Subject: Fire pit for next season's garden range

Hello,

We run a chain of garden stores and want a low, free-standing wood-burning fire pit that a family can sit around. It should come with a poker and a weather cover. We expect to sell 20,000 a year as a mid-priced product, so cost matters but it must not feel flimsy.

It may be up to 800 mm across, 450 mm high and 17 kg with its accessories. It burns split logs 300 mm long, with up to 15 kg of wood on the fire. Customers complain about smoke, so it should smoke visibly less than a plain open bowl. The outside should keep its colour for a season.

It will stand on paving or gravel, never on decking. Keep the fire's underside at least 80 mm off the ground. One person must be able to empty the cold ash without tools, and a litre of ash must not choke the fire. Whatever stands on wet ground rusts first, so the owner should be able to replace that part at home with one ordinary hand tool.

The poker should be at least 550 mm long, with a handle that stays cool. It must take a 100 N pull, even if only one point catches, and 20 N across its tip. The cover goes on the cold pit, must stay on in wind, and has a space of 420 x 380 x 60 mm in the carton when folded.

Our maker is a sheet-metal works. It cannot press any single piece longer than 1 m.

Regards,
Garden range buying team

# The design

## What the fire asks for

Three demands pull against each other: little smoke, an outside that keeps its colour, and a bowl that one person can empty. Less smoke needs warm air blown into the wood gas above the embers. A lasting colour needs distance between fire and paint. Both point to a bowl inside a separate housing, with air rising between them.

The load cases are:

- 15 kg of wood, about 150 N, on a floor that I take at 600 °C.
- The loaded bowl, 216 N with its own 6.7 kg, hanging in the housing.
- 100 N of pull on one point of the poker, and 20 N across its tip.

## Choosing the shell

| Option | At the brief's limits | Verdict |
|---|---|---|
| Open bowl on legs | Fewest pieces, but no warmed air for the smoke | Out |
| Round housing, 615 mm | Strip 1.93 m long, too long to press; 54 slots mean about 9.4 m of laser cut per pit | Out |
| Square housing | 800 mm over corners leaves 566 mm over flats, and only about 70 mm between bowl and wall | Out |
| Hexagonal housing | Six equal pressed panels; 709 mm over corners, 93 mm from bowl to wall | Chosen |

The bowl itself stays round, so it drops in at any angle and grows evenly with heat.

## Hanging the bowl so that it lifts out

The bowl could stand on brackets from the base, but those would touch its hottest part and lead heat into painted steel. I hang it by its rim in a recess of the top plate instead. Nothing fastens it.

The rim is 488 mm across and the recess 493 mm. A rise of 500 K adds 18.4e-6 x 488 x 500 = 4.5 mm, which the 5 mm of play takes; near the end the rim's edge rides about 0.7 mm up the recess's corner radius. The 500 K is a guess: at the floor's 600 °C the rim would grow 5.2 mm and could bind. Its heat must be measured, and the recess widened if it comes near that. Pushed fully to one side, the rim still overlaps the 456 mm opening by 13.5 mm.

The widest things below the rim are the bowl's air scoops, which pass the opening with 2.7 mm a side. Their ends slope at 20 degrees. Their upper ends lie flush under a band round the bowl, so the opening's collar cannot hook them on the way out.

## Air for less smoke

Air enters through 54 slots low in the housing, 622 cm² in all. It leaves the jacket by two ways:

- **Through the wall.** Twelve flaps, cut from the wall and pushed about 8 mm inward, leave gaps of about 7 x 132 mm, or 110 cm² together. All point the same way round, so the air swirls. A scoop outside each flap screens the painted housing from the middle of the fire. The scoops add no air.
- **Through the floor.** Six ports, 34 cm² together, feed six upturned channels with 96 side holes of 8 mm.

The slots have over four times the area of these inlets, so they do not throttle the fire. The rim overhangs the wall by about 31 mm and turns the flames inward.

## Keeping ash in and air open

A plain grate would drop ash on the paving. Here the only floor openings are the ports, part-way up the dish's slope and roofed by the channels. Their sills stand about 5 mm above the flat floor. Deeper rain can drain there once it seeps under the channels between their stitch welds, which is to be tested.

The side holes start 18 mm above the floor. About 1.5 litres of ash fit below them: 2.18 litres of dish less 0.63 litres of channels. The channels also hold the logs 32 mm up.

## A base the owner can replace

The base is a separate open hexagon, 99 mm high and 535 mm across flats. Six M6 x 15 screws go in from below and join its outward flange to the housing's inward flange, with the ears of the heat shield between them. The housing's 0.8 mm sheet is thinner than one M6 pitch, so it carries rivet nuts. Their heads sit flush in dimples, which lets the ears lie flat. The nuts hold 6.5 mm of thread. Holes of 9 mm in the base and the ears take up differences between the two welded rings.

## A shield over the ground

A bare floor at 600 °C can radiate about 16 kW/m² (emissivity 0.5) to the ground, so the ban on decking is essential. Some owners will ignore it. A hexagonal plate of bare stainless steel therefore hangs in the base, 30 mm above the ground and 68 mm below the bowl. Its six arms end in the ears that the base's screws clamp, so it needs no fasteners of its own.

A black body at 600 °C radiates 33 kW/m². The gaps above and below the plate resist this with 3 and 2, which leaves 33 / (3 + 2) = 6.6 kW/m² for the ground. A painted plate would let about 10 through. By the same sum the plate reaches about 420 °C and grows about 2 mm a side; it has 4.6 mm of room, and its thin arms give way.

## A poker that does not bend

The tips are 510 mm from the grip. In the 8 mm rod, 20 N gives 20 x 510 / 50.3 = 203 MPa. A 6 mm rod would reach 481 MPa, past the 355 MPa yield. The fork is 6 mm wire. With the full 100 N on one tip, the crown sees 100 x 47 / 21.2 = 220 MPa, or about 330 MPa on the inside of its tight bend, which is close to yield. The same off-centre pull bends the rod at 4,700 / 50.3 = 93 MPa.

## Pieces, materials and processes

| Piece | Material | Process and what it asks of the shape |
|---|---|---|
| 6 side panels, 6 base panels | DC01, 0.8 and 1 mm | Progressive dies; straight folds, mitred flanges, laps for spot welds; painted after welding |
| Top plate | DC01, 0.8 mm | Pressed in two strokes; rounded corners |
| Bowl wall | 304, 1 mm | 1.33 m long, so laser-slit and rolled; flaps pushed in afterwards |
| Bowl band | 304, 1 mm | Rolled from slit strip; one radius |
| Bowl floor, rim, 12 scoops | 304, 1 mm | Pressed; open shapes without undercuts |
| 6 air channels | 304, 1 mm | Progressive die; square bends |
| Heat shield | 304, 0.8 mm | Blanked and bent; straight folds that start at the plate's edge |
| Poker rod | S355, 8 mm | Sawn and tapped |
| Poker fork | S355, 6 mm | Wire bending; straights between bends |
| Poker grip | Beech | Turned and drilled; stock drill sizes |
| 3 cover skirts, 2 cover tops | PVC-coated polyester, 0.5 mm | Steel-rule dies, then sewn; straight edges |

Stainless steel is kept for the bowl and the heat shield, which stay in the heat. The housing, base, poker rod and fork get heat-resistant silicone paint. Rivet nuts, M6 screws, the M5 x 70 grip screw and the 3 mm cord are bought.

## Cover

The cover measures 626 mm across flats, 5.5 mm a side over the top plate. It drops 281 mm to the housing's lower edge and runs 45 mm in underneath, where a cord in the hem draws it tight.

## Order of assembly

1. Spot weld the six side panels into a ring, then weld on the top plate.
2. Spot weld the base ring.
3. Weld the channels to the floor. Draw the wall round the floor and weld it, then fit the band.
4. Push in the flaps, then weld on the scoops and the rim.
5. Weld the fork to the rod. Paint housing, base and poker iron, then set the rivet nuts.
6. Glue the grip on and tighten its screw.
7. Sew the cover, thread its cord and fold it.
8. The owner lays the heat shield on the upturned housing, screws the base on over it, turns it all over and lowers the bowl in.

## Check against the brief

| Target | Verdict |
|---|---|
| 800 mm across, 450 mm high | Met: 709 and 381 mm |
| 17 kg | Not shown: about 16.9 kg before paint, slot mesh and sheet tolerance; housing and base about 7.5, heat shield 1.6, bowl 6.7, accessories 1.1 |
| 300 mm logs | Met: 360 mm mouth |
| 15 kg of wood | To be tested hot; see below |
| Less smoke; colour kept for a season | To be tested |
| 80 mm off the ground | Met: 99 mm |
| Ash emptied without tools; 1 litre | Met: bowl lifts out; about 1.5 litres |
| Base replaced with one hand tool | Met: six M6 screws, one screwdriver |
| Poker 550 mm | Met: about 665 mm |
| Poker loads | Rod holds: 203 of 355 MPa. Wire not shown: about 330 of 355 MPa at the crown, without the weld's heat; crown and weld are to be tested |
| Cool handle | To be tested; the grip starts 510 mm from the tips |
| Folded cover | Met: about 375 x 335 x 47 mm |
| Cover stays on in wind | To be tested |
| No pressed piece over 1 m | Met: the largest, the top plate, is 709 mm |
| Mid-priced, 20,000 a year | Processes suit the volume; not costed, which must be done before release |
| Not flimsy | To be judged on a first pit; the side panels are 0.8 mm with flanged edges |

**Weak spots**

- The hot strength rests on hand sums. The rim bends at about 29 MPa. The floor, taken as a flat plate free to turn at its edge, sees 1.24 x 170 / π = 67 MPa. Stainless 304 yields at roughly 90 MPa at 600 °C. The band's welds load the sheet locally, and the sums leave out creep, so a loaded bowl must be tested hot, over repeated fires. If the floor sags, it needs thicker sheet.
- Housing and base are only painted and should be stored dry.
- The scoops cost twelve welded pieces per pit to protect paint.
- The heat shield leaves only about 0.1 kg below the 17 kg limit. Paint, the mesh that the slots need and sheet at the thick end of its tolerance can use that up, so the first pits must be weighed with their poker and cover. Mass also has to come off: a shield of 0.6 mm sheet would save 0.4 kg.
- The fork's crown is bent tightly: its outer skin stretches by about 3/7, or 43 %. First bends must be checked for cracks. If they crack, or give under 100 N on one tip, the crown needs a wider radius.

**Open points**

- The heat shield lessens the heat on the ground but does not end it, so the ban on decking stands. Before release, the ground under the shield must stay cool enough in a test at full fire.
- Dry leaves that blow in through the slots land on top of the shield, which gets hot enough to light them. The manual must tell the owner to lift out the cold bowl and clear them before lighting. That does not stop leaves during a fire, so the slots need a mesh, which is not in the model yet.

design.py (build123d, millimetres) builds the pieces and their assembly, and ends with product, the parts list, where each made piece names the folder of its shop programs. Its other words: bodies: what moves as one, the first standing still; joins: how the copies of a body hold; joints: a tree, each at 0 in the pose drawn; loose: taken away before the rest moves; order: each copy with the way it comes from, and how far; show: about six seconds of the product at work; beside: lies by the product; in_place: wound, tied or threaded where it sits; carries: the load of its use; yearly: how many are made in a year; spec: the ratings, loads, sizes and flows of such a product.

FILE: design.py
"""Hexagonal wood-burning fire pit, with its poker and folded weather cover."""
from math import asin, cos, degrees, pi, radians, sin, sqrt, tan

from build123d import *


HEIGHT, SIDES = 380, 6
CORNER = 360 / SIDES
MITRE = tan(radians(CORNER / 2))
THIN, SHEET = 0.8, 1  # housing and heat shield; base and bowl; both bent at a radius of one thickness

# Housing and base
TOP_AF, SKIRT, BASE_AF, BASE_H = 615, 10, 535.2, 100
TOP_CORNER_R, TOP_EDGE_R = 4, 2.4  # rounded for the draw
SEAT_D, SEAT_DEPTH, SEAT_R = 493, 10, 1.6  # a recess centres the bowl's rim and leaves it room to grow with heat
OPENING_D, COLLAR, COLLAR_R = 456, 18, 4  # a rounded collar in the seat's ledge guides the bowl in
SKIRT_PLAY = 0.6  # a side, over the welded ring of panels
PANEL_AF, PANEL_H = TOP_AF - 2 * (THIN + SKIRT_PLAY), HEIGHT - BASE_H - THIN
SLOTS, SLOT_W, SLOT_H, SLOT_PITCH, SLOT_Z = 9, 16, 72, 39, 20
PANEL_FOOT, PANEL_HEAD = 40, 15  # inward flanges
BASE_LIP, BASE_FLANGE = 15, 30  # inward lip and outward flange of an open frame, for ground that cannot burn
LAP, LAP_INSET = 11, 4  # spot welded behind the next panel
BOLT_R, BOLT_HOLE = 285, 9  # wide, to take up what the two welded rings differ by
M6, BOLT_L, BOLT_HEAD_D, BOLT_HEAD_H = 6, 15, 14, 3.7  # truss head screw, ISO M6
NUT_HOLE, NUT_D, NUT_L, NUT_THREAD, NUT_NECK_D = 9, 8.9, 11.2, 6.5, 7.2  # M6 rivet nut at its set length
NUT_HEAD_D, NUT_HEAD_H, DIMPLE_D = 13, 1.5, 15  # its head lies flush in a dimple, so that the shield's ears lie flat
SHIELD_AF, SHIELD_Z, EAR_W, EAR_END = 524, 30, 30, 295  # a bare plate between bowl and ground; the bolts clamp its ears between the flanges

# Fire bowl
RIM_D, RIM_H, RIM_R, MOUTH_D, LIP = 488, 11, 3, 360, 16  # the outer edge stands on the seat's ledge
RIM_Z = HEIGHT - SEAT_DEPTH + RIM_H
BOWL_R, WALL_Z = 212.5, 125  # the wall's outer face and lower edge
LOUVRES, LOUVRE_L, LOUVRE_W, LOUVRE_Z = 12, 135, 46, 104  # the louvres' windows
LOUVRE_ANGLE, ROOT_R, SLIT = 11, 10, 1.5  # their flaps stand inward and swirl the air
SEAM, SEAM_AT = 0.2, -31  # butt welds of wall and band, and where they stand
GAP = 0.15  # left in the laps when the wall is drawn round the floor, and the band round the wall, before their seams are welded
DISH_R, WALL_R, BAND_R = BOWL_R - SHEET - GAP, BOWL_R - SHEET / 2, BOWL_R + GAP + SHEET
BAND_H, BAND_LAP = 51, 12  # a band makes the step under the rim
BAND_Z = RIM_Z - SHEET - BAND_H
WALL_H = BAND_Z + BAND_LAP - WALL_Z
SCOOP_L, SCOOP_W, SCOOP_ANGLE, SCOOP_FOOT, SCOOP_PLAY = 174, 48, 14, 14, 0.5  # a scoop outside each louvre ends flush under the band
SCOOP_RAMP, SCOOP_LAND, SCOOP_R = 20, 6, 5  # its ends slope, so that the bowl slides past the collar both ways
FLOOR_Z, FLOOR_H, DISH_H, DISH_DRAFT, FLOOR_R = 99, 34, 17, 62, 4
CHANNELS, CHANNEL_FROM, CHANNEL_W, CHANNEL_H = 6, 50, 40, 32  # they carry the logs and lead air under them
AIR_HOLES, AIR_D, AIR_FROM, AIR_PITCH, AIR_Z = 8, 8, 62, 14, 22  # in both sides of a channel, above the ash
PORT_AT, PORT_L, PORT_W, PORT_R = 198, 18, 32, 4  # the floor's only holes: up the dish's slope, each roofed by a channel

# Poker
ROD_D, ROD_FREE, WIRE_D, WIRE_CHAMFER = 8, 435, 6, 0.5
FORK_ANGLE, APEX_R, HOOK_R, KNEE, PRONG, RAMP_ANGLE, TIP_DROP = 28, 7, 12, 60, 90, 23, 20  # the V as tight as the wire bears
GRIP_L, GRIP_D, NOSE_D, GUARD_D, NECK_D, NOSE_R, BUTT_CHAMFER = 152, 32, 27, 31, 26, 4, 1
GUARD_FROM, GUARD_AT, NECK_AT, BUTT_AT = 17, 22, 32, 136
RINGS, RING_D = [(35, 24.5), (48, 25), (131, 30)], 3  # place along the grip, and root diameter
SINK_D, SOCKET_AF, SOCKET_DEPTH = 11.2, 3, 2  # head of the ISO 10642 M5 screw in the butt
BORE_D, BORE, SCREW_HOLE = 8.2, 95, 5.5
M5, SCREW_L, TAP_DEPTH, TAP_DRILL, TAP_DRILL_DEPTH = 5, 70, 16, 4.2, 19  # ISO M5 in the rod's end
ROD_L = ROD_FREE + BORE
POKER_AT, POKER_TURN = (-483, -667), -46.5
BUTT = ROD_FREE + GRIP_L - BUTT_CHAMFER
POKER_LEAN = degrees(asin((TIP_DROP - GRIP_D / 2) / (BUTT + PRONG * cos(radians(FORK_ANGLE)))))

# Cover, as folded: a skirt of three lengths, each doubled, under the two halves of its top
CLOTH, COVER_AF, ALLOWANCE = 0.5, 626, 6  # open size and seam allowance
DROP = RIM_Z - BASE_H + (COVER_AF - BASE_AF) // 2  # down the housing and in under it, where the drawcord holds it
COVER_H, HALF_H = DROP + ALLOWANCE, COVER_AF / 2 + 2 * ALLOWANCE  # depth of the skirt, and of each half of the top
HEM, CORD_D, CORD_TAIL = 18, 3, 150  # the cord runs in the hem, and its ends are left as straight tails
SKIRTS, LOOSE_R, TIGHT_R = 3, 5.5, 1  # even folds with square corners and no creases
SKIRT_H = 2 * (LOOSE_R + CLOTH)
LEG = COVER_AF * MITRE + ALLOWANCE - pi * (LOOSE_R + CLOTH / 2) / 2  # one side of the hexagon
FLAP_X, TOP_FOLDED, TONGUE = 10, 345, 100  # one corner of each half is turned back on top, the other end is folded under; straight edges
TOP_FOLD, TOP_STEP = pi * (TIGHT_R + CLOTH / 2), 2 * TIGHT_R + CLOTH
WING = 2 * (COVER_AF + 3 * ALLOWANCE) * MITRE - TONGUE - TOP_FOLDED - 2 * TOP_FOLD
COVER_AT, COVER_TURN = (358, -816), 31

STANDING = (Align.CENTER, Align.CENTER, Align.MIN)


def outline(points):
    """A face through the points; a third number rounds that corner."""
    with BuildSketch() as face:
        with BuildLine():
            Polyline([p[:2] for p in points], close=True)
        make_face()
        for x, y, radius in (p for p in points if len(p) == 3):
            fillet(face.vertices().sort_by_distance((x, y, 0))[0], radius)
    return face.sketch


def bent_section(points, t, radius):
    """The section of a sheet about its middle line, with bends of that inside radius."""
    with BuildSketch() as section:
        with BuildLine():
            FilletPolyline(points, radius=radius + t / 2)
        trace(line_width=t)
    return section.sketch


def half_web(across_flats, t):
    """From a panel's middle to where its lap starts to bend."""
    return (across_flats / 2 - 2 * t) * MITRE - t / sin(radians(CORNER))


def hexagon_side(across_flats, height, t, foot, head):
    """One side of a hexagon, outer face on y = 0, with mitred flanges (negative: outward) and a lap at +x."""
    half, reach, tangent = half_web(across_flats, t), max(foot, abs(head)), 1.5 * t * MITRE
    mitre = [(half + reach * MITRE, -t - reach), (half, -t), (half, 2 * t), (half - reach * MITRE, 2 * t + reach)]
    knee = Vector(half + tangent, t / 2)
    with BuildPart() as side:
        with BuildSketch(Plane.YZ):
            add(bent_section([(foot, t / 2), (t / 2, t / 2), (t / 2, height - t / 2), (head, height - t / 2)], t, t))
        extrude(amount=across_flats / 2, both=True)
        extrude(outline(mitre + [(-x, y) for x, y in mitre[::-1]]), amount=height, dir=(0, 0, 1), mode=Mode.INTERSECT)
        with BuildSketch(Plane.XY.offset(LAP_INSET)):
            add(bent_section([(0, t / 2), knee, knee + Vector(tangent + LAP, 0).rotate(Axis.Z, CORNER)], t, t))
        extrude(amount=height - 2 * LAP_INSET)
    return side.part


def make_side_panel():
    with BuildPart() as panel:
        add(hexagon_side(PANEL_AF, PANEL_H, THIN, PANEL_FOOT, PANEL_HEAD))
        with BuildSketch(Plane.XZ):
            with Locations((0, SLOT_Z + SLOT_H / 2)), GridLocations(SLOT_PITCH, 0, SLOTS, 1):
                RectangleRounded(SLOT_W, SLOT_H, THIN)
        extrude(amount=-THIN, mode=Mode.SUBTRACT)
        with Locations((0, PANEL_AF / 2 - BOLT_R, 0)):
            with Locations((0, 0, THIN)):
                Cone(DIMPLE_D / 2 + NUT_HEAD_H, DIMPLE_D / 2, NUT_HEAD_H, align=STANDING)
            Cone(DIMPLE_D / 2 + NUT_HEAD_H, DIMPLE_D / 2, NUT_HEAD_H, align=STANDING, mode=Mode.SUBTRACT)
            Cylinder(NUT_HOLE / 2, NUT_HEAD_H + THIN, align=STANDING, mode=Mode.SUBTRACT)
    return panel.part


def make_base_panel():
    with BuildPart() as panel:
        add(hexagon_side(BASE_AF, BASE_H - THIN, SHEET, BASE_LIP, -BASE_FLANGE))  # leaves room for the shield's ears
        with Locations((0, BASE_AF / 2 - BOLT_R, BASE_H - THIN)):
            Hole(BOLT_HOLE / 2, SHEET)
    return panel.part


def make_heat_shield():
    """A flat hexagon hung on six arms; the upper faces of their ears lie on z = 0."""
    bend, low = (SHIELD_AF - THIN) / 2, SHIELD_Z - BASE_H + THIN / 2
    with BuildPart() as arm:
        with BuildSketch(Plane.YZ):
            add(bent_section([(bend - EAR_W, low), (bend, low), (bend, -THIN / 2), (EAR_END, -THIN / 2)], THIN, THIN))
        extrude(amount=EAR_W / 2, both=True)
        with Locations((0, BOLT_R, 0)):
            Hole(BOLT_HOLE / 2, THIN)
    with BuildPart() as shield:
        with BuildSketch(Plane.XY.offset(SHIELD_Z - BASE_H)):
            RegularPolygon(SHIELD_AF / 2 - 2 * THIN, SIDES, major_radius=False)
        extrude(amount=THIN)
        with PolarLocations(0, SIDES):
            add(arm.part)
    return shield.part


def top_form(inset):
    """All that lies under the top plate's show face (z = 0), or under a face so far inside it."""
    seat, opening, ledge, beyond = SEAT_D / 2 + inset, OPENING_D / 2 + inset, -SEAT_DEPTH - inset, SEAT_D / 2 + 2 * TOP_EDGE_R
    with BuildPart() as form:
        with BuildSketch(Plane.XY.offset(-inset)) as plan:
            RegularPolygon(TOP_AF / 2 - inset, SIDES, major_radius=False)
            fillet(plan.vertices(), TOP_CORNER_R - inset)
        extrude(amount=inset - SKIRT)
        fillet(form.faces().sort_by(Axis.Z)[-1].edges(), TOP_EDGE_R - inset)
        Hole(beyond)
        with BuildSketch(Plane.XZ):
            add(outline([(opening, -COLLAR), (beyond, -COLLAR), (beyond, -inset), (seat, -inset, TOP_EDGE_R - inset),
                         (seat, ledge, SEAT_R + inset), (opening, ledge, COLLAR_R - inset)]))
        revolve(axis=Axis.Z)
    return form.part


def make_top_plate():
    with BuildPart() as plate:
        add(top_form(0))
        add(top_form(THIN), mode=Mode.SUBTRACT)
    return plate.part


def rim_form(inset):
    """All that lies under the rim's show face (z = 0), or under a face so far inside it."""
    inner, outer, radius = MOUTH_D / 2 + inset, RIM_D / 2 - inset, RIM_R - inset
    with BuildPart() as form:
        with BuildSketch(Plane.XZ):
            add(outline([(inner, -LIP), (inner, -inset, radius), (outer, -inset, radius), (outer, -RIM_H), (BOWL_R, -RIM_H), (BOWL_R, -LIP)]))
        revolve(axis=Axis.Z)
    return form.part


def make_bowl_rim():
    with BuildPart() as rim:
        add(rim_form(0))
        add(rim_form(SHEET), mode=Mode.SUBTRACT)
    return rim.part


def hoop(radius, height):
    """A rolled strip of that outer radius, with its seam at +x."""
    with BuildPart() as strip:
        with BuildSketch():
            Circle(radius)
            Circle(radius - SHEET, mode=Mode.SUBTRACT)
            Rectangle(RIM_D, SEAM, align=(Align.MIN, Align.CENTER), mode=Mode.SUBTRACT)
        extrude(amount=height)
    return strip.part


def make_bowl_band():
    return hoop(BAND_R, BAND_H)


def make_bowl_wall():
    """A round drum; each louvre is a flap of it, slit on three sides and pushed in."""
    with BuildPart() as window:  # the flap's root lies on +x
        with BuildSketch(Plane.XZ), Locations((WALL_R, 0)):
            Rectangle(2 * SHEET, LOUVRE_L)
        revolve(axis=-Axis.Z, revolution_arc=degrees(LOUVRE_W / WALL_R))
    with BuildPart() as flap:
        with BuildSketch():
            with BuildLine():
                root = JernArc((WALL_R, 0), (0, -1), ROOT_R + SHEET / 2, -LOUVRE_ANGLE)
                JernArc(root @ 1, root % 1, WALL_R, -degrees((LOUVRE_W - SLIT - root.length) / WALL_R))
            trace(line_width=SHEET)
        extrude(amount=LOUVRE_L / 2 - SLIT, both=True)
    with BuildPart() as wall:
        add(hoop(BOWL_R, WALL_H))
        with Locations((0, 0, LOUVRE_Z)), PolarLocations(0, LOUVRES, 180 / LOUVRES + degrees(LOUVRE_W / WALL_R) / 2):
            add(window.part, mode=Mode.SUBTRACT)
            add(flap.part)
    return wall.part


def scoop_form(out):
    """All that lies under a scoop's hollow face, or under a face so far outside it; the wall's axis runs along y, and its crown lies on z = 0."""
    root, end = LOUVRE_W / 2 - SCOOP_W, SCOOP_L / 2 - SCOOP_LAND
    roof = Plane((root, 0, sqrt(BOWL_R**2 - root**2) - BOWL_R)).rotated((0, -SCOOP_ANGLE, 0))
    ramps = [Plane((0, way * end, -SHEET)).rotated((-way * SCOOP_RAMP, 0, 0)) for way in (-1, 1)]
    with BuildPart() as form:
        Box(2 * SCOOP_W, SCOOP_L + SCOOP_W, SCOOP_W)
        for face in (roof, *ramps):
            split(bisect_by=face.offset(out), keep=Keep.BOTTOM)
        fillet(form.edges().filter_by_position(Axis.X, -SHEET, SHEET).group_by(Axis.Z)[-1], SCOOP_R + out)
        with BuildSketch(Plane.XZ):
            with Locations((0, -BOWL_R)):
                Circle(BOWL_R + out)
            Rectangle(2 * SCOOP_W, SCOOP_W, mode=Mode.INTERSECT)
        extrude(amount=(SCOOP_L + SCOOP_W) / 2, both=True)
        fillet(form.edges(Select.NEW), SCOOP_R - out)
    return form.part


def make_air_scoop():
    """A pressed hood, open at +x; it roofs the louvre's slit, so that no ember or glare has a straight way to the painted housing."""
    with BuildPart() as scoop:
        add(scoop_form(SHEET))
        add(scoop_form(0), mode=Mode.SUBTRACT)
        with BuildSketch(), Locations((LOUVRE_W / 2, 0)):
            RectangleRounded(SCOOP_W + SCOOP_FOOT, SCOOP_L, 2 * SHEET, align=(Align.MAX, Align.CENTER))
        extrude(amount=SCOOP_W, both=True, mode=Mode.INTERSECT)
    return scoop.part


def floor_form(inset):
    """All that lies above the floor's underside (z = 0), or above a face so far inside it: a dish with an upright edge."""
    edge, slope = DISH_R - inset, tan(radians(DISH_DRAFT))
    knee = DISH_H + inset * tan(radians(DISH_DRAFT / 2))
    with BuildPart() as form:
        with BuildSketch(Plane.XZ):
            add(outline([(0, inset), (edge - (knee - inset) * slope, inset, FLOOR_R - inset), (edge, knee, FLOOR_R - inset), (edge, FLOOR_H), (0, FLOOR_H)]))
        revolve(axis=Axis.Z)
    return form.part


def make_bowl_floor():
    with BuildPart() as floor:
        add(floor_form(0))
        add(floor_form(SHEET), mode=Mode.SUBTRACT)
        with BuildSketch(), PolarLocations(PORT_AT, CHANNELS):
            RectangleRounded(PORT_L, PORT_W, PORT_R)
        extrude(amount=FLOOR_H, mode=Mode.SUBTRACT)
    return floor.part


def make_air_channel():
    """An upturned trough along x, shut at its inner end by a flap and at its outer end by the dish; it stands on z = 0."""
    side, roof = (CHANNEL_W - SHEET) / 2, CHANNEL_H - SHEET / 2
    with BuildPart() as channel:
        with BuildSketch(Plane.YZ.offset(CHANNEL_FROM + 2 * SHEET)):
            add(bent_section([(-side, 0), (-side, roof), (side, roof), (side, 0)], SHEET, SHEET))
        extrude(amount=DISH_R)
        with BuildSketch(Plane.XZ):
            add(bent_section([(CHANNEL_FROM + SHEET / 2, 0), (CHANNEL_FROM + SHEET / 2, roof), (AIR_FROM, roof)], SHEET, SHEET))
        extrude(amount=CHANNEL_W / 2 - 2 * SHEET, both=True)
        add(Pos(0, 0, -SHEET) * floor_form(SHEET), mode=Mode.INTERSECT)
        with BuildSketch(Plane.XZ), Locations((AIR_FROM + (AIR_HOLES - 1) * AIR_PITCH / 2, AIR_Z)), GridLocations(AIR_PITCH, 0, AIR_HOLES, 1):
            Circle(AIR_D / 2)
        extrude(amount=CHANNEL_W, both=True, mode=Mode.SUBTRACT)
    return channel.part


def make_rivet_nut():
    with BuildPart() as nut:  # its head's seat lies on z = 0; the knurl and the folded collar are left out
        Cylinder(NUT_HEAD_D / 2, NUT_HEAD_H, align=STANDING)
        with Locations((0, 0, -NUT_L)):
            Cylinder(NUT_D / 2, NUT_L, align=STANDING)
        with Locations((0, 0, NUT_HEAD_H)):
            CounterBoreHole(M6 / 2, NUT_NECK_D / 2, NUT_HEAD_H + NUT_L - NUT_THREAD)
    return nut.part


def make_bolt():
    radius, edge = BOLT_HEAD_D / 2, BOLT_HEAD_H / 4
    with BuildPart() as bolt:
        with BuildSketch(Plane.XZ):
            with BuildLine():
                Polyline((0, BOLT_HEAD_H), (0, -BOLT_L), (M6 / 2, -BOLT_L), (M6 / 2, 0), (radius, 0), (radius, edge))
                TangentArc((0, BOLT_HEAD_H), (radius, edge), tangent=(1, 0))
            make_face()
        revolve(axis=Axis.Z)
        with BuildSketch(Plane.XY.offset(edge)), PolarLocations(0, 2, angular_range=180):
            Rectangle(M6, M6 / 5)  # cross recess
        extrude(amount=BOLT_HEAD_H, mode=Mode.SUBTRACT)
    return bolt.part


def make_grip_screw():
    with BuildPart() as screw:
        with BuildSketch(Plane.XZ):
            add(outline([(0, 0), (0, -SCREW_L), (M5 / 2, -SCREW_L), (M5 / 2, (M5 - SINK_D) / 2), (SINK_D / 2, 0)]))
        revolve(axis=Axis.Z)
        with BuildSketch():
            RegularPolygon(SOCKET_AF / 2, 6, major_radius=False)
        extrude(amount=-SOCKET_DEPTH, mode=Mode.SUBTRACT)
    return screw.part


def make_poker_rod():
    with BuildPart() as rod:
        Cylinder(ROD_D / 2, ROD_L, align=STANDING)
        with Locations((0, 0, ROD_L)):
            Hole(M5 / 2, TAP_DEPTH)
            Hole(TAP_DRILL / 2, TAP_DRILL_DEPTH)
    return rod.part


def fork_path():
    """The wire's middle line from tip to tip; the crown of the V touches x = 0."""
    apex = Vector(APEX_R / sin(radians(FORK_ANGLE)) - APEX_R - WIRE_D / 2, 0)
    way = Vector(-1, 0).rotate(Axis.Z, FORK_ANGLE)
    rise = (PRONG - KNEE) * tan(radians(RAMP_ANGLE))
    near = [apex + way * PRONG + (0, 0, -TIP_DROP), apex + way * PRONG + (0, 0, rise), apex + way * KNEE]
    far = [Vector(p.X, -p.Y, p.Z) for p in near[::-1]]
    return [*near, apex, *far], [HOOK_R, HOOK_R, APEX_R, HOOK_R, HOOK_R]


def make_poker_fork():
    corners, radii = fork_path()
    with BuildPart() as fork:
        with BuildLine() as path:
            FilletPolyline(corners, radius=radii)
        with BuildSketch(Plane(corners[0])):
            Circle(WIRE_D / 2)
        sweep(path=path.wire())
        chamfer(fork.faces().filter_by(Axis.Z).edges(), WIRE_CHAMFER)
    return fork.part


def make_poker_grip():
    """Its nose lies on z = 0."""
    with BuildPart() as grip:
        with BuildSketch(Plane.XZ):
            add(outline([(0, 0), (NOSE_D / 2, 0, NOSE_R), (NOSE_D / 2, GUARD_FROM), (GUARD_D / 2, GUARD_AT), (NECK_D / 2, NECK_AT),
                         (GRIP_D / 2, BUTT_AT), (GRIP_D / 2, GRIP_L - BUTT_CHAMFER), (GRIP_D / 2 - BUTT_CHAMFER, GRIP_L), (0, GRIP_L)]))
            add(outline([(0, 0), (BORE_D / 2, 0), (BORE_D / 2, BORE), (0, BORE + 0.3 * BORE_D)]), mode=Mode.SUBTRACT)  # ends in the drill's point
            with Locations([(root / 2 + RING_D / 2, z) for z, root in RINGS]):
                Circle(RING_D / 2, mode=Mode.SUBTRACT)
        revolve(axis=Axis.Z)
        with Locations((0, 0, GRIP_L)):
            CounterSinkHole(SCREW_HOLE / 2, SINK_D / 2, counter_sink_angle=90)
    return grip.part


def cloth_fold(radius, width):
    """Half a turn of cloth along y, from a layer on z = 0 up to the next; it bulges to -x."""
    with BuildPart() as fold:
        with BuildSketch(Plane.XZ), Locations((0, radius + CLOTH)):
            Circle(radius + CLOTH)
            Circle(radius, mode=Mode.SUBTRACT)
        extrude(amount=-width)
        split(bisect_by=Plane.YZ, keep=Keep.BOTTOM)
    return fold.part


def make_cover_skirt():
    """Two sides of the skirt, doubled at the corner between them; the hem lies inside, and is open at the corners for threading the cord."""
    hem_l = LEG - 2 * ALLOWANCE
    with BuildPart() as skirt:
        Box(LEG, COVER_H, CLOTH, align=Align.MIN)
        add(Pos(ALLOWANCE, COVER_H) * Rot(0, 0, -90) * cloth_fold(CORD_D / 2, hem_l))
        with Locations((ALLOWANCE, COVER_H - HEM, CLOTH + CORD_D)):
            Box(hem_l, HEM, CLOTH, align=Align.MIN)
        mirror(about=Plane.XY.offset(SKIRT_H / 2))
        add(cloth_fold(LOOSE_R, COVER_H))
    return skirt.part

def make_cover_top():
    """Half of the hexagon, its long edge on y = 0; its middle layer stands on z = 0."""
    crease = (TONGUE + TOP_FOLD / 2) / MITRE
    with BuildPart() as top:
        with BuildSketch():
            add(outline([(0, 0), (TOP_FOLDED, 0), (TOP_FOLDED, HALF_H), (HALF_H * MITRE - TONGUE - TOP_FOLD, HALF_H), (0, (TONGUE + TOP_FOLD) / MITRE)]))
        with BuildSketch(Plane.XY.offset(TOP_STEP)):
            add(outline([(0, 0), (TONGUE, 0), (0, TONGUE / MITRE)]))
        with BuildSketch(Plane.XY.offset(-TOP_STEP)), Locations((TOP_FOLDED, 0)):
            add(outline([(-WING, 0), (0, 0), (0, HALF_H), (HALF_H * MITRE - WING, HALF_H)]))
        extrude(amount=CLOTH)
        add(cloth_fold(TIGHT_R, crease))
        add(Pos(TOP_FOLDED, 0, CLOTH) * Rot(0, 180, 0) * cloth_fold(TIGHT_R, HALF_H))
    return top.part


def make_drawcord():
    """It follows the hems to and fro, up through the folded skirt; its tails lie along the bundle's side."""
    low, turn, side = CLOTH + CORD_D / 2, LEG + CORD_D, LEG + 3 * CORD_D
    with BuildPart() as cord:
        with BuildLine() as path:
            for i in range(SKIRTS):
                under, over = i * SKIRT_H + low, (i + 1) * SKIRT_H - low
                Line((turn, 0, under), (0, 0, under))
                TangentArc((0, 0, under), (0, 0, over), tangent=(-1, 0, 0))
                Line((0, 0, over), (turn, 0, over))
                if i:
                    TangentArc((turn, 0, under - 2 * low), (turn, 0, under), tangent=(1, 0, 0))
            for z in (low, SKIRTS * SKIRT_H - low):
                FilletPolyline((turn, 0, z), (side, 0, z), (side, -CORD_TAIL, z), radius=CORD_D)
        with BuildSketch(Plane.XZ.offset(CORD_TAIL)), Locations((side, low)):
            Circle(CORD_D / 2)
        sweep(path=path.wire())
    return cord.part

if __name__ == "__main__":
    side_panel, base_panel, nut, bolt = make_side_panel(), make_base_panel(), make_rivet_nut(), make_bolt()
    scoop, channel, cover_skirt, cover_top = make_air_scoop(), make_air_channel(), make_cover_skirt(), make_cover_top()
    sides = [Rot(0, 0, CORNER * i) for i in range(SIDES)]
    wall = Pos(0, 0, WALL_Z) * Rot(0, 0, SEAM_AT)
    floor = Pos(0, 0, FLOOR_Z) * Rot(0, 0, SEAM_AT)
    scoop_at = Pos(BOWL_R + GAP, 0, BAND_Z - WALL_Z - SCOOP_PLAY - SCOOP_L / 2) * Plane.YZ.location
    poker = Pos(*POKER_AT, GRIP_D / 2) * Rot(0, 0, POKER_TURN) * Pos(BUTT, 0, 0) * Rot(0, POKER_LEAN, 0) * Pos(-BUTT, 0, 0)
    along_rod = poker * Rot(0, 90, 0)
    cover = Pos(COVER_AT) * Rot(0, 0, COVER_TURN)
    stacked = [Pos(FLAP_X, 0, SKIRTS * SKIRT_H + TOP_STEP + i * (2 * TOP_STEP + CLOTH)) for i in range(2)]
    assembly = Compound(children=[
        *[side * Pos(0, -PANEL_AF / 2, BASE_H) * side_panel for side in sides],  # Side panel
        *[side * Pos(0, -BOLT_R, BASE_H + NUT_HEAD_H) * Rot(180, 0, 0) * nut for side in sides],  # Rivet nut
        Pos(0, 0, HEIGHT) * make_top_plate(),  # Top plate-1
        *[side * Pos(0, -BASE_AF / 2, 0) * base_panel for side in sides],  # Base panel
        Pos(0, 0, BASE_H) * make_heat_shield(),  # Heat shield-1
        *[side * Pos(0, -BOLT_R, BASE_H - THIN - SHEET) * Rot(180, 0, 0) * bolt for side in sides],  # Bolt
        wall * make_bowl_wall(),  # Bowl wall-1
        *[wall * place * scoop_at * scoop for place in PolarLocations(0, LOUVRES, 180 / LOUVRES)],  # Air scoop
        floor * make_bowl_floor(),  # Bowl floor-1
        *[floor * place * Pos(0, 0, SHEET) * channel for place in PolarLocations(0, CHANNELS)],  # Air channel
        Pos(0, 0, BAND_Z) * Rot(0, 0, SEAM_AT) * make_bowl_band(),  # Bowl band-1
        Pos(0, 0, RIM_Z) * make_bowl_rim(),  # Bowl rim-1
        along_rod * make_poker_rod(),  # Poker rod-1
        poker * make_poker_fork(),  # Poker fork-1
        along_rod * Pos(0, 0, ROD_FREE) * make_poker_grip(),  # Poker grip-1
        along_rod * Pos(0, 0, ROD_FREE + GRIP_L) * make_grip_screw(),  # Grip screw-1
        *[cover * Pos(0, 0, i * SKIRT_H) * cover_skirt for i in range(SKIRTS)],  # Cover skirt
        *[cover * place * cover_top for place in stacked],  # Cover top
        cover * Pos(0, COVER_H) * make_drawcord(),  # Drawcord-1
    ])


def copies(name, count):
    return [f"{name}-{i + 1}" for i in range(count)]


def heading(angle):
    return list(Vector(1, 0).rotate(Axis.Z, angle))


def ring_steps(names):
    """Each panel slides its lap in behind the next one."""
    return [{"put": [name], "from": heading(CORNER * i - 120), "travel": 100} for i, name in enumerate(names)]


PANELS, BASES, NUTS, BOLTS = (copies(name, SIDES) for name in ("Side panel", "Base panel", "Rivet nut", "Bolt"))
SCOOPS, AIR_CHANNELS = copies("Air scoop", LOUVRES), copies("Air channel", CHANNELS)
COVER = copies("Cover skirt", SKIRTS) + copies("Cover top", 2)
POKER = ["Poker rod-1", "Poker fork-1", "Poker grip-1", "Grip screw-1"]
ROD_WAY = list(Vector(1, 0).rotate(Axis.Y, POKER_LEAN).rotate(Axis.Z, POKER_TURN))
UP, DOWN, PAINT = [0, 0, 1], [0, 0, -1], "dark grey paint"

product = {
    "name": "Hexagonal fire pit",
    "yearly": 20000,
    "pieces": {
        "Side panel": {"folder": "side_panel", "material": "steel DC01", "finish": PAINT},
        "Top plate": {"folder": "top_plate", "material": "steel DC01", "finish": PAINT},
        "Base panel": {"folder": "base_panel", "material": "steel DC01", "finish": PAINT},
        "Heat shield": {"folder": "heat_shield", "material": "stainless steel 304", "finish": "stainless steel"},
        "Bowl wall": {"folder": "bowl_wall", "material": "stainless steel 304", "finish": "stainless steel"},
        "Air scoop": {"folder": "air_scoop", "material": "stainless steel 304", "finish": "stainless steel"},
        "Bowl floor": {"folder": "bowl_floor", "material": "stainless steel 304", "finish": "stainless steel"},
        "Air channel": {"folder": "air_channel", "material": "stainless steel 304", "finish": "stainless steel"},
        "Bowl band": {"folder": "bowl_band", "material": "stainless steel 304", "finish": "stainless steel"},
        "Bowl rim": {"folder": "bowl_rim", "material": "stainless steel 304", "finish": "stainless steel"},
        "Poker rod": {"folder": "poker_rod", "material": "structural steel S355", "finish": PAINT},
        "Poker fork": {"folder": "poker_fork", "material": "structural steel S355", "finish": PAINT},
        "Poker grip": {"folder": "poker_grip", "material": "beech", "finish": "beech"},
        "Cover skirt": {"folder": "cover_skirt", "material": "fabric", "finish": "#55595e plastic"},  # both are PVC-coated polyester
        "Cover top": {"folder": "cover_top", "material": "fabric", "finish": "#55595e plastic"},
        "Drawcord": {"bought": "braided nylon cord 3 mm x 2.5 m", "material": "fabric", "finish": "black plastic", "grams": 12},
        "Rivet nut": {"bought": "blind rivet nut M6, flat head, sheet 0.5-3, steel, as set", "material": "zinc steel", "finish": "zinc steel", "grams": 4.3,
                      "threads": [{"male": False, "d": M6, "pitch": 1, "from": [0, 0, NUT_THREAD - NUT_L], "to": [0, 0, -NUT_L]}]},
        "Bolt": {"bought": "truss head screw M6 x 15, cross recess", "material": "cold-heading steel C10C", "finish": "zinc steel", "grams": 5,
                 "threads": [{"male": True, "d": M6, "pitch": 1, "from": [0, 0, 0], "to": [0, 0, -BOLT_L]}]},
        "Grip screw": {"bought": "ISO10642 M5x70", "finish": "zinc steel"},
    },
    "bodies": {"housing": PANELS, "bowl": ["Bowl wall-1", "Bowl floor-1", "Bowl band-1", "Bowl rim-1", *SCOOPS, *AIR_CHANNELS]},
    "joins": [
        *[[ring[i - 1], ring[i], "weld"] for ring in (PANELS, BASES) for i in range(SIDES)],  # spot welds
        *[[panel, nut, "crimp"] for panel, nut in zip(PANELS, NUTS)],  # the nut's neck is upset behind the sheet
        *[["Top plate-1", panel, "weld"] for panel in PANELS],  # spot welds on the top flanges
        *[[scoop, "Bowl wall-1", "weld"] for scoop in SCOOPS],  # spot welds
        *[[channel, "Bowl floor-1", "weld"] for channel in AIR_CHANNELS],  # TIG stitches along both sides
        ["Bowl floor-1", "Bowl wall-1", "weld"],  # TIG seam
        ["Bowl band-1", "Bowl wall-1", "weld"],  # spot welds
        ["Bowl rim-1", "Bowl band-1", "weld"],  # TIG stitches
        ["Poker fork-1", "Poker rod-1", "weld"],  # MIG, filling the flares between the rod's end and the crown of the V
        ["Poker grip-1", "Poker rod-1", "glue"],  # epoxy in the bore keeps the grip from turning, and locks the screw
        *[[a, b, "sew"] for a, b in zip(COVER, COVER[1:])],
        ["Drawcord-1", "Cover skirt-2", "sew"],  # tacked at its middle, so that it can't be pulled out
    ],
    "joints": [{"name": "lift", "type": "slide", "on": "housing", "moves": "bowl", "at": [0, 0, HEIGHT], "axis": UP, "range": [0, 320], "loose": True}],
    "beside": [*POKER, *COVER, "Drawcord-1"],
    "order": [
        *ring_steps(PANELS),
        {"put": ["Top plate-1"], "from": UP, "travel": 40},
        {"put": NUTS, "from": DOWN, "travel": 40},  # after painting
        {"group": "base", "steps": ring_steps(BASES)},
        {"put": ["Heat shield-1"], "from": DOWN, "travel": 40},  # the owner fits shield, base and bolts with the housing upside down
        {"put": ["@base"], "from": DOWN, "travel": 100},
        {"put": BOLTS, "from": DOWN, "travel": 120},
        {"group": "fire bowl", "steps": [
            {"put": ["Bowl floor-1"]},
            {"put": AIR_CHANNELS, "from": UP, "travel": 40},
            {"put": ["Bowl wall-1"], "from": UP, "travel": 40},
            {"put": ["Bowl band-1"], "from": UP, "travel": 40},
            *[{"put": [scoop], "from": heading(SEAM_AT + (i + 0.5) * 360 / LOUVRES), "travel": 40} for i, scoop in enumerate(SCOOPS)],
            {"put": ["Bowl rim-1"], "from": UP, "travel": 40}]},
        {"put": ["@fire bowl"], "from": UP, "travel": 320},
        {"group": "poker", "steps": [
            {"put": ["Poker rod-1"]},
            {"put": ["Poker fork-1"], "from": heading(POKER_TURN + 180), "travel": 40},
            {"put": ["Poker grip-1"], "from": ROD_WAY, "travel": BORE + 20},
            {"put": ["Grip screw-1"], "from": ROD_WAY, "travel": SCREW_L + 20}]},
        {"put": ["@poker"], "from": UP, "travel": 60},
        {"group": "cover", "steps": [  # it is sewn open and folded afterwards
            *[{"put": [cloth], "from": UP, "travel": 40} for cloth in COVER],
            {"put": ["Drawcord-1"], "in_place": "threaded"}]},
        {"put": ["@cover"], "from": UP, "travel": 60},
    ],
    "show": [{"move": {"lift": 320}, "seconds": 2.5}, {"move": {"lift": 320}, "seconds": 1}, {"move": {"lift": 0}, "seconds": 2.5}],
    "carries": [{"on": ["Bowl floor-1"], "newtons": 150}],
    "spec": {"size": [None, None, RIM_Z], "grams": 16400,
             "hot": {"Bowl floor-1": 600, "Bowl wall-1": 600},
             "loads": [{"on": "Poker fork-1", "newtons": 100, "way": heading(POKER_TURN + 180)}, {"on": "Poker fork-1", "newtons": 20, "way": DOWN}],
             # the fire's own draught of about 2 Pa drives the air; it enters by all the slots
             "flows": [{"of": "air", "bar": 0, "in": [0, THIN - PANEL_AF / 2, BASE_H + SLOT_Z + SLOT_H / 2], "out": [0, 0, HEIGHT - LIP / 2], "bore": 5}]},
}
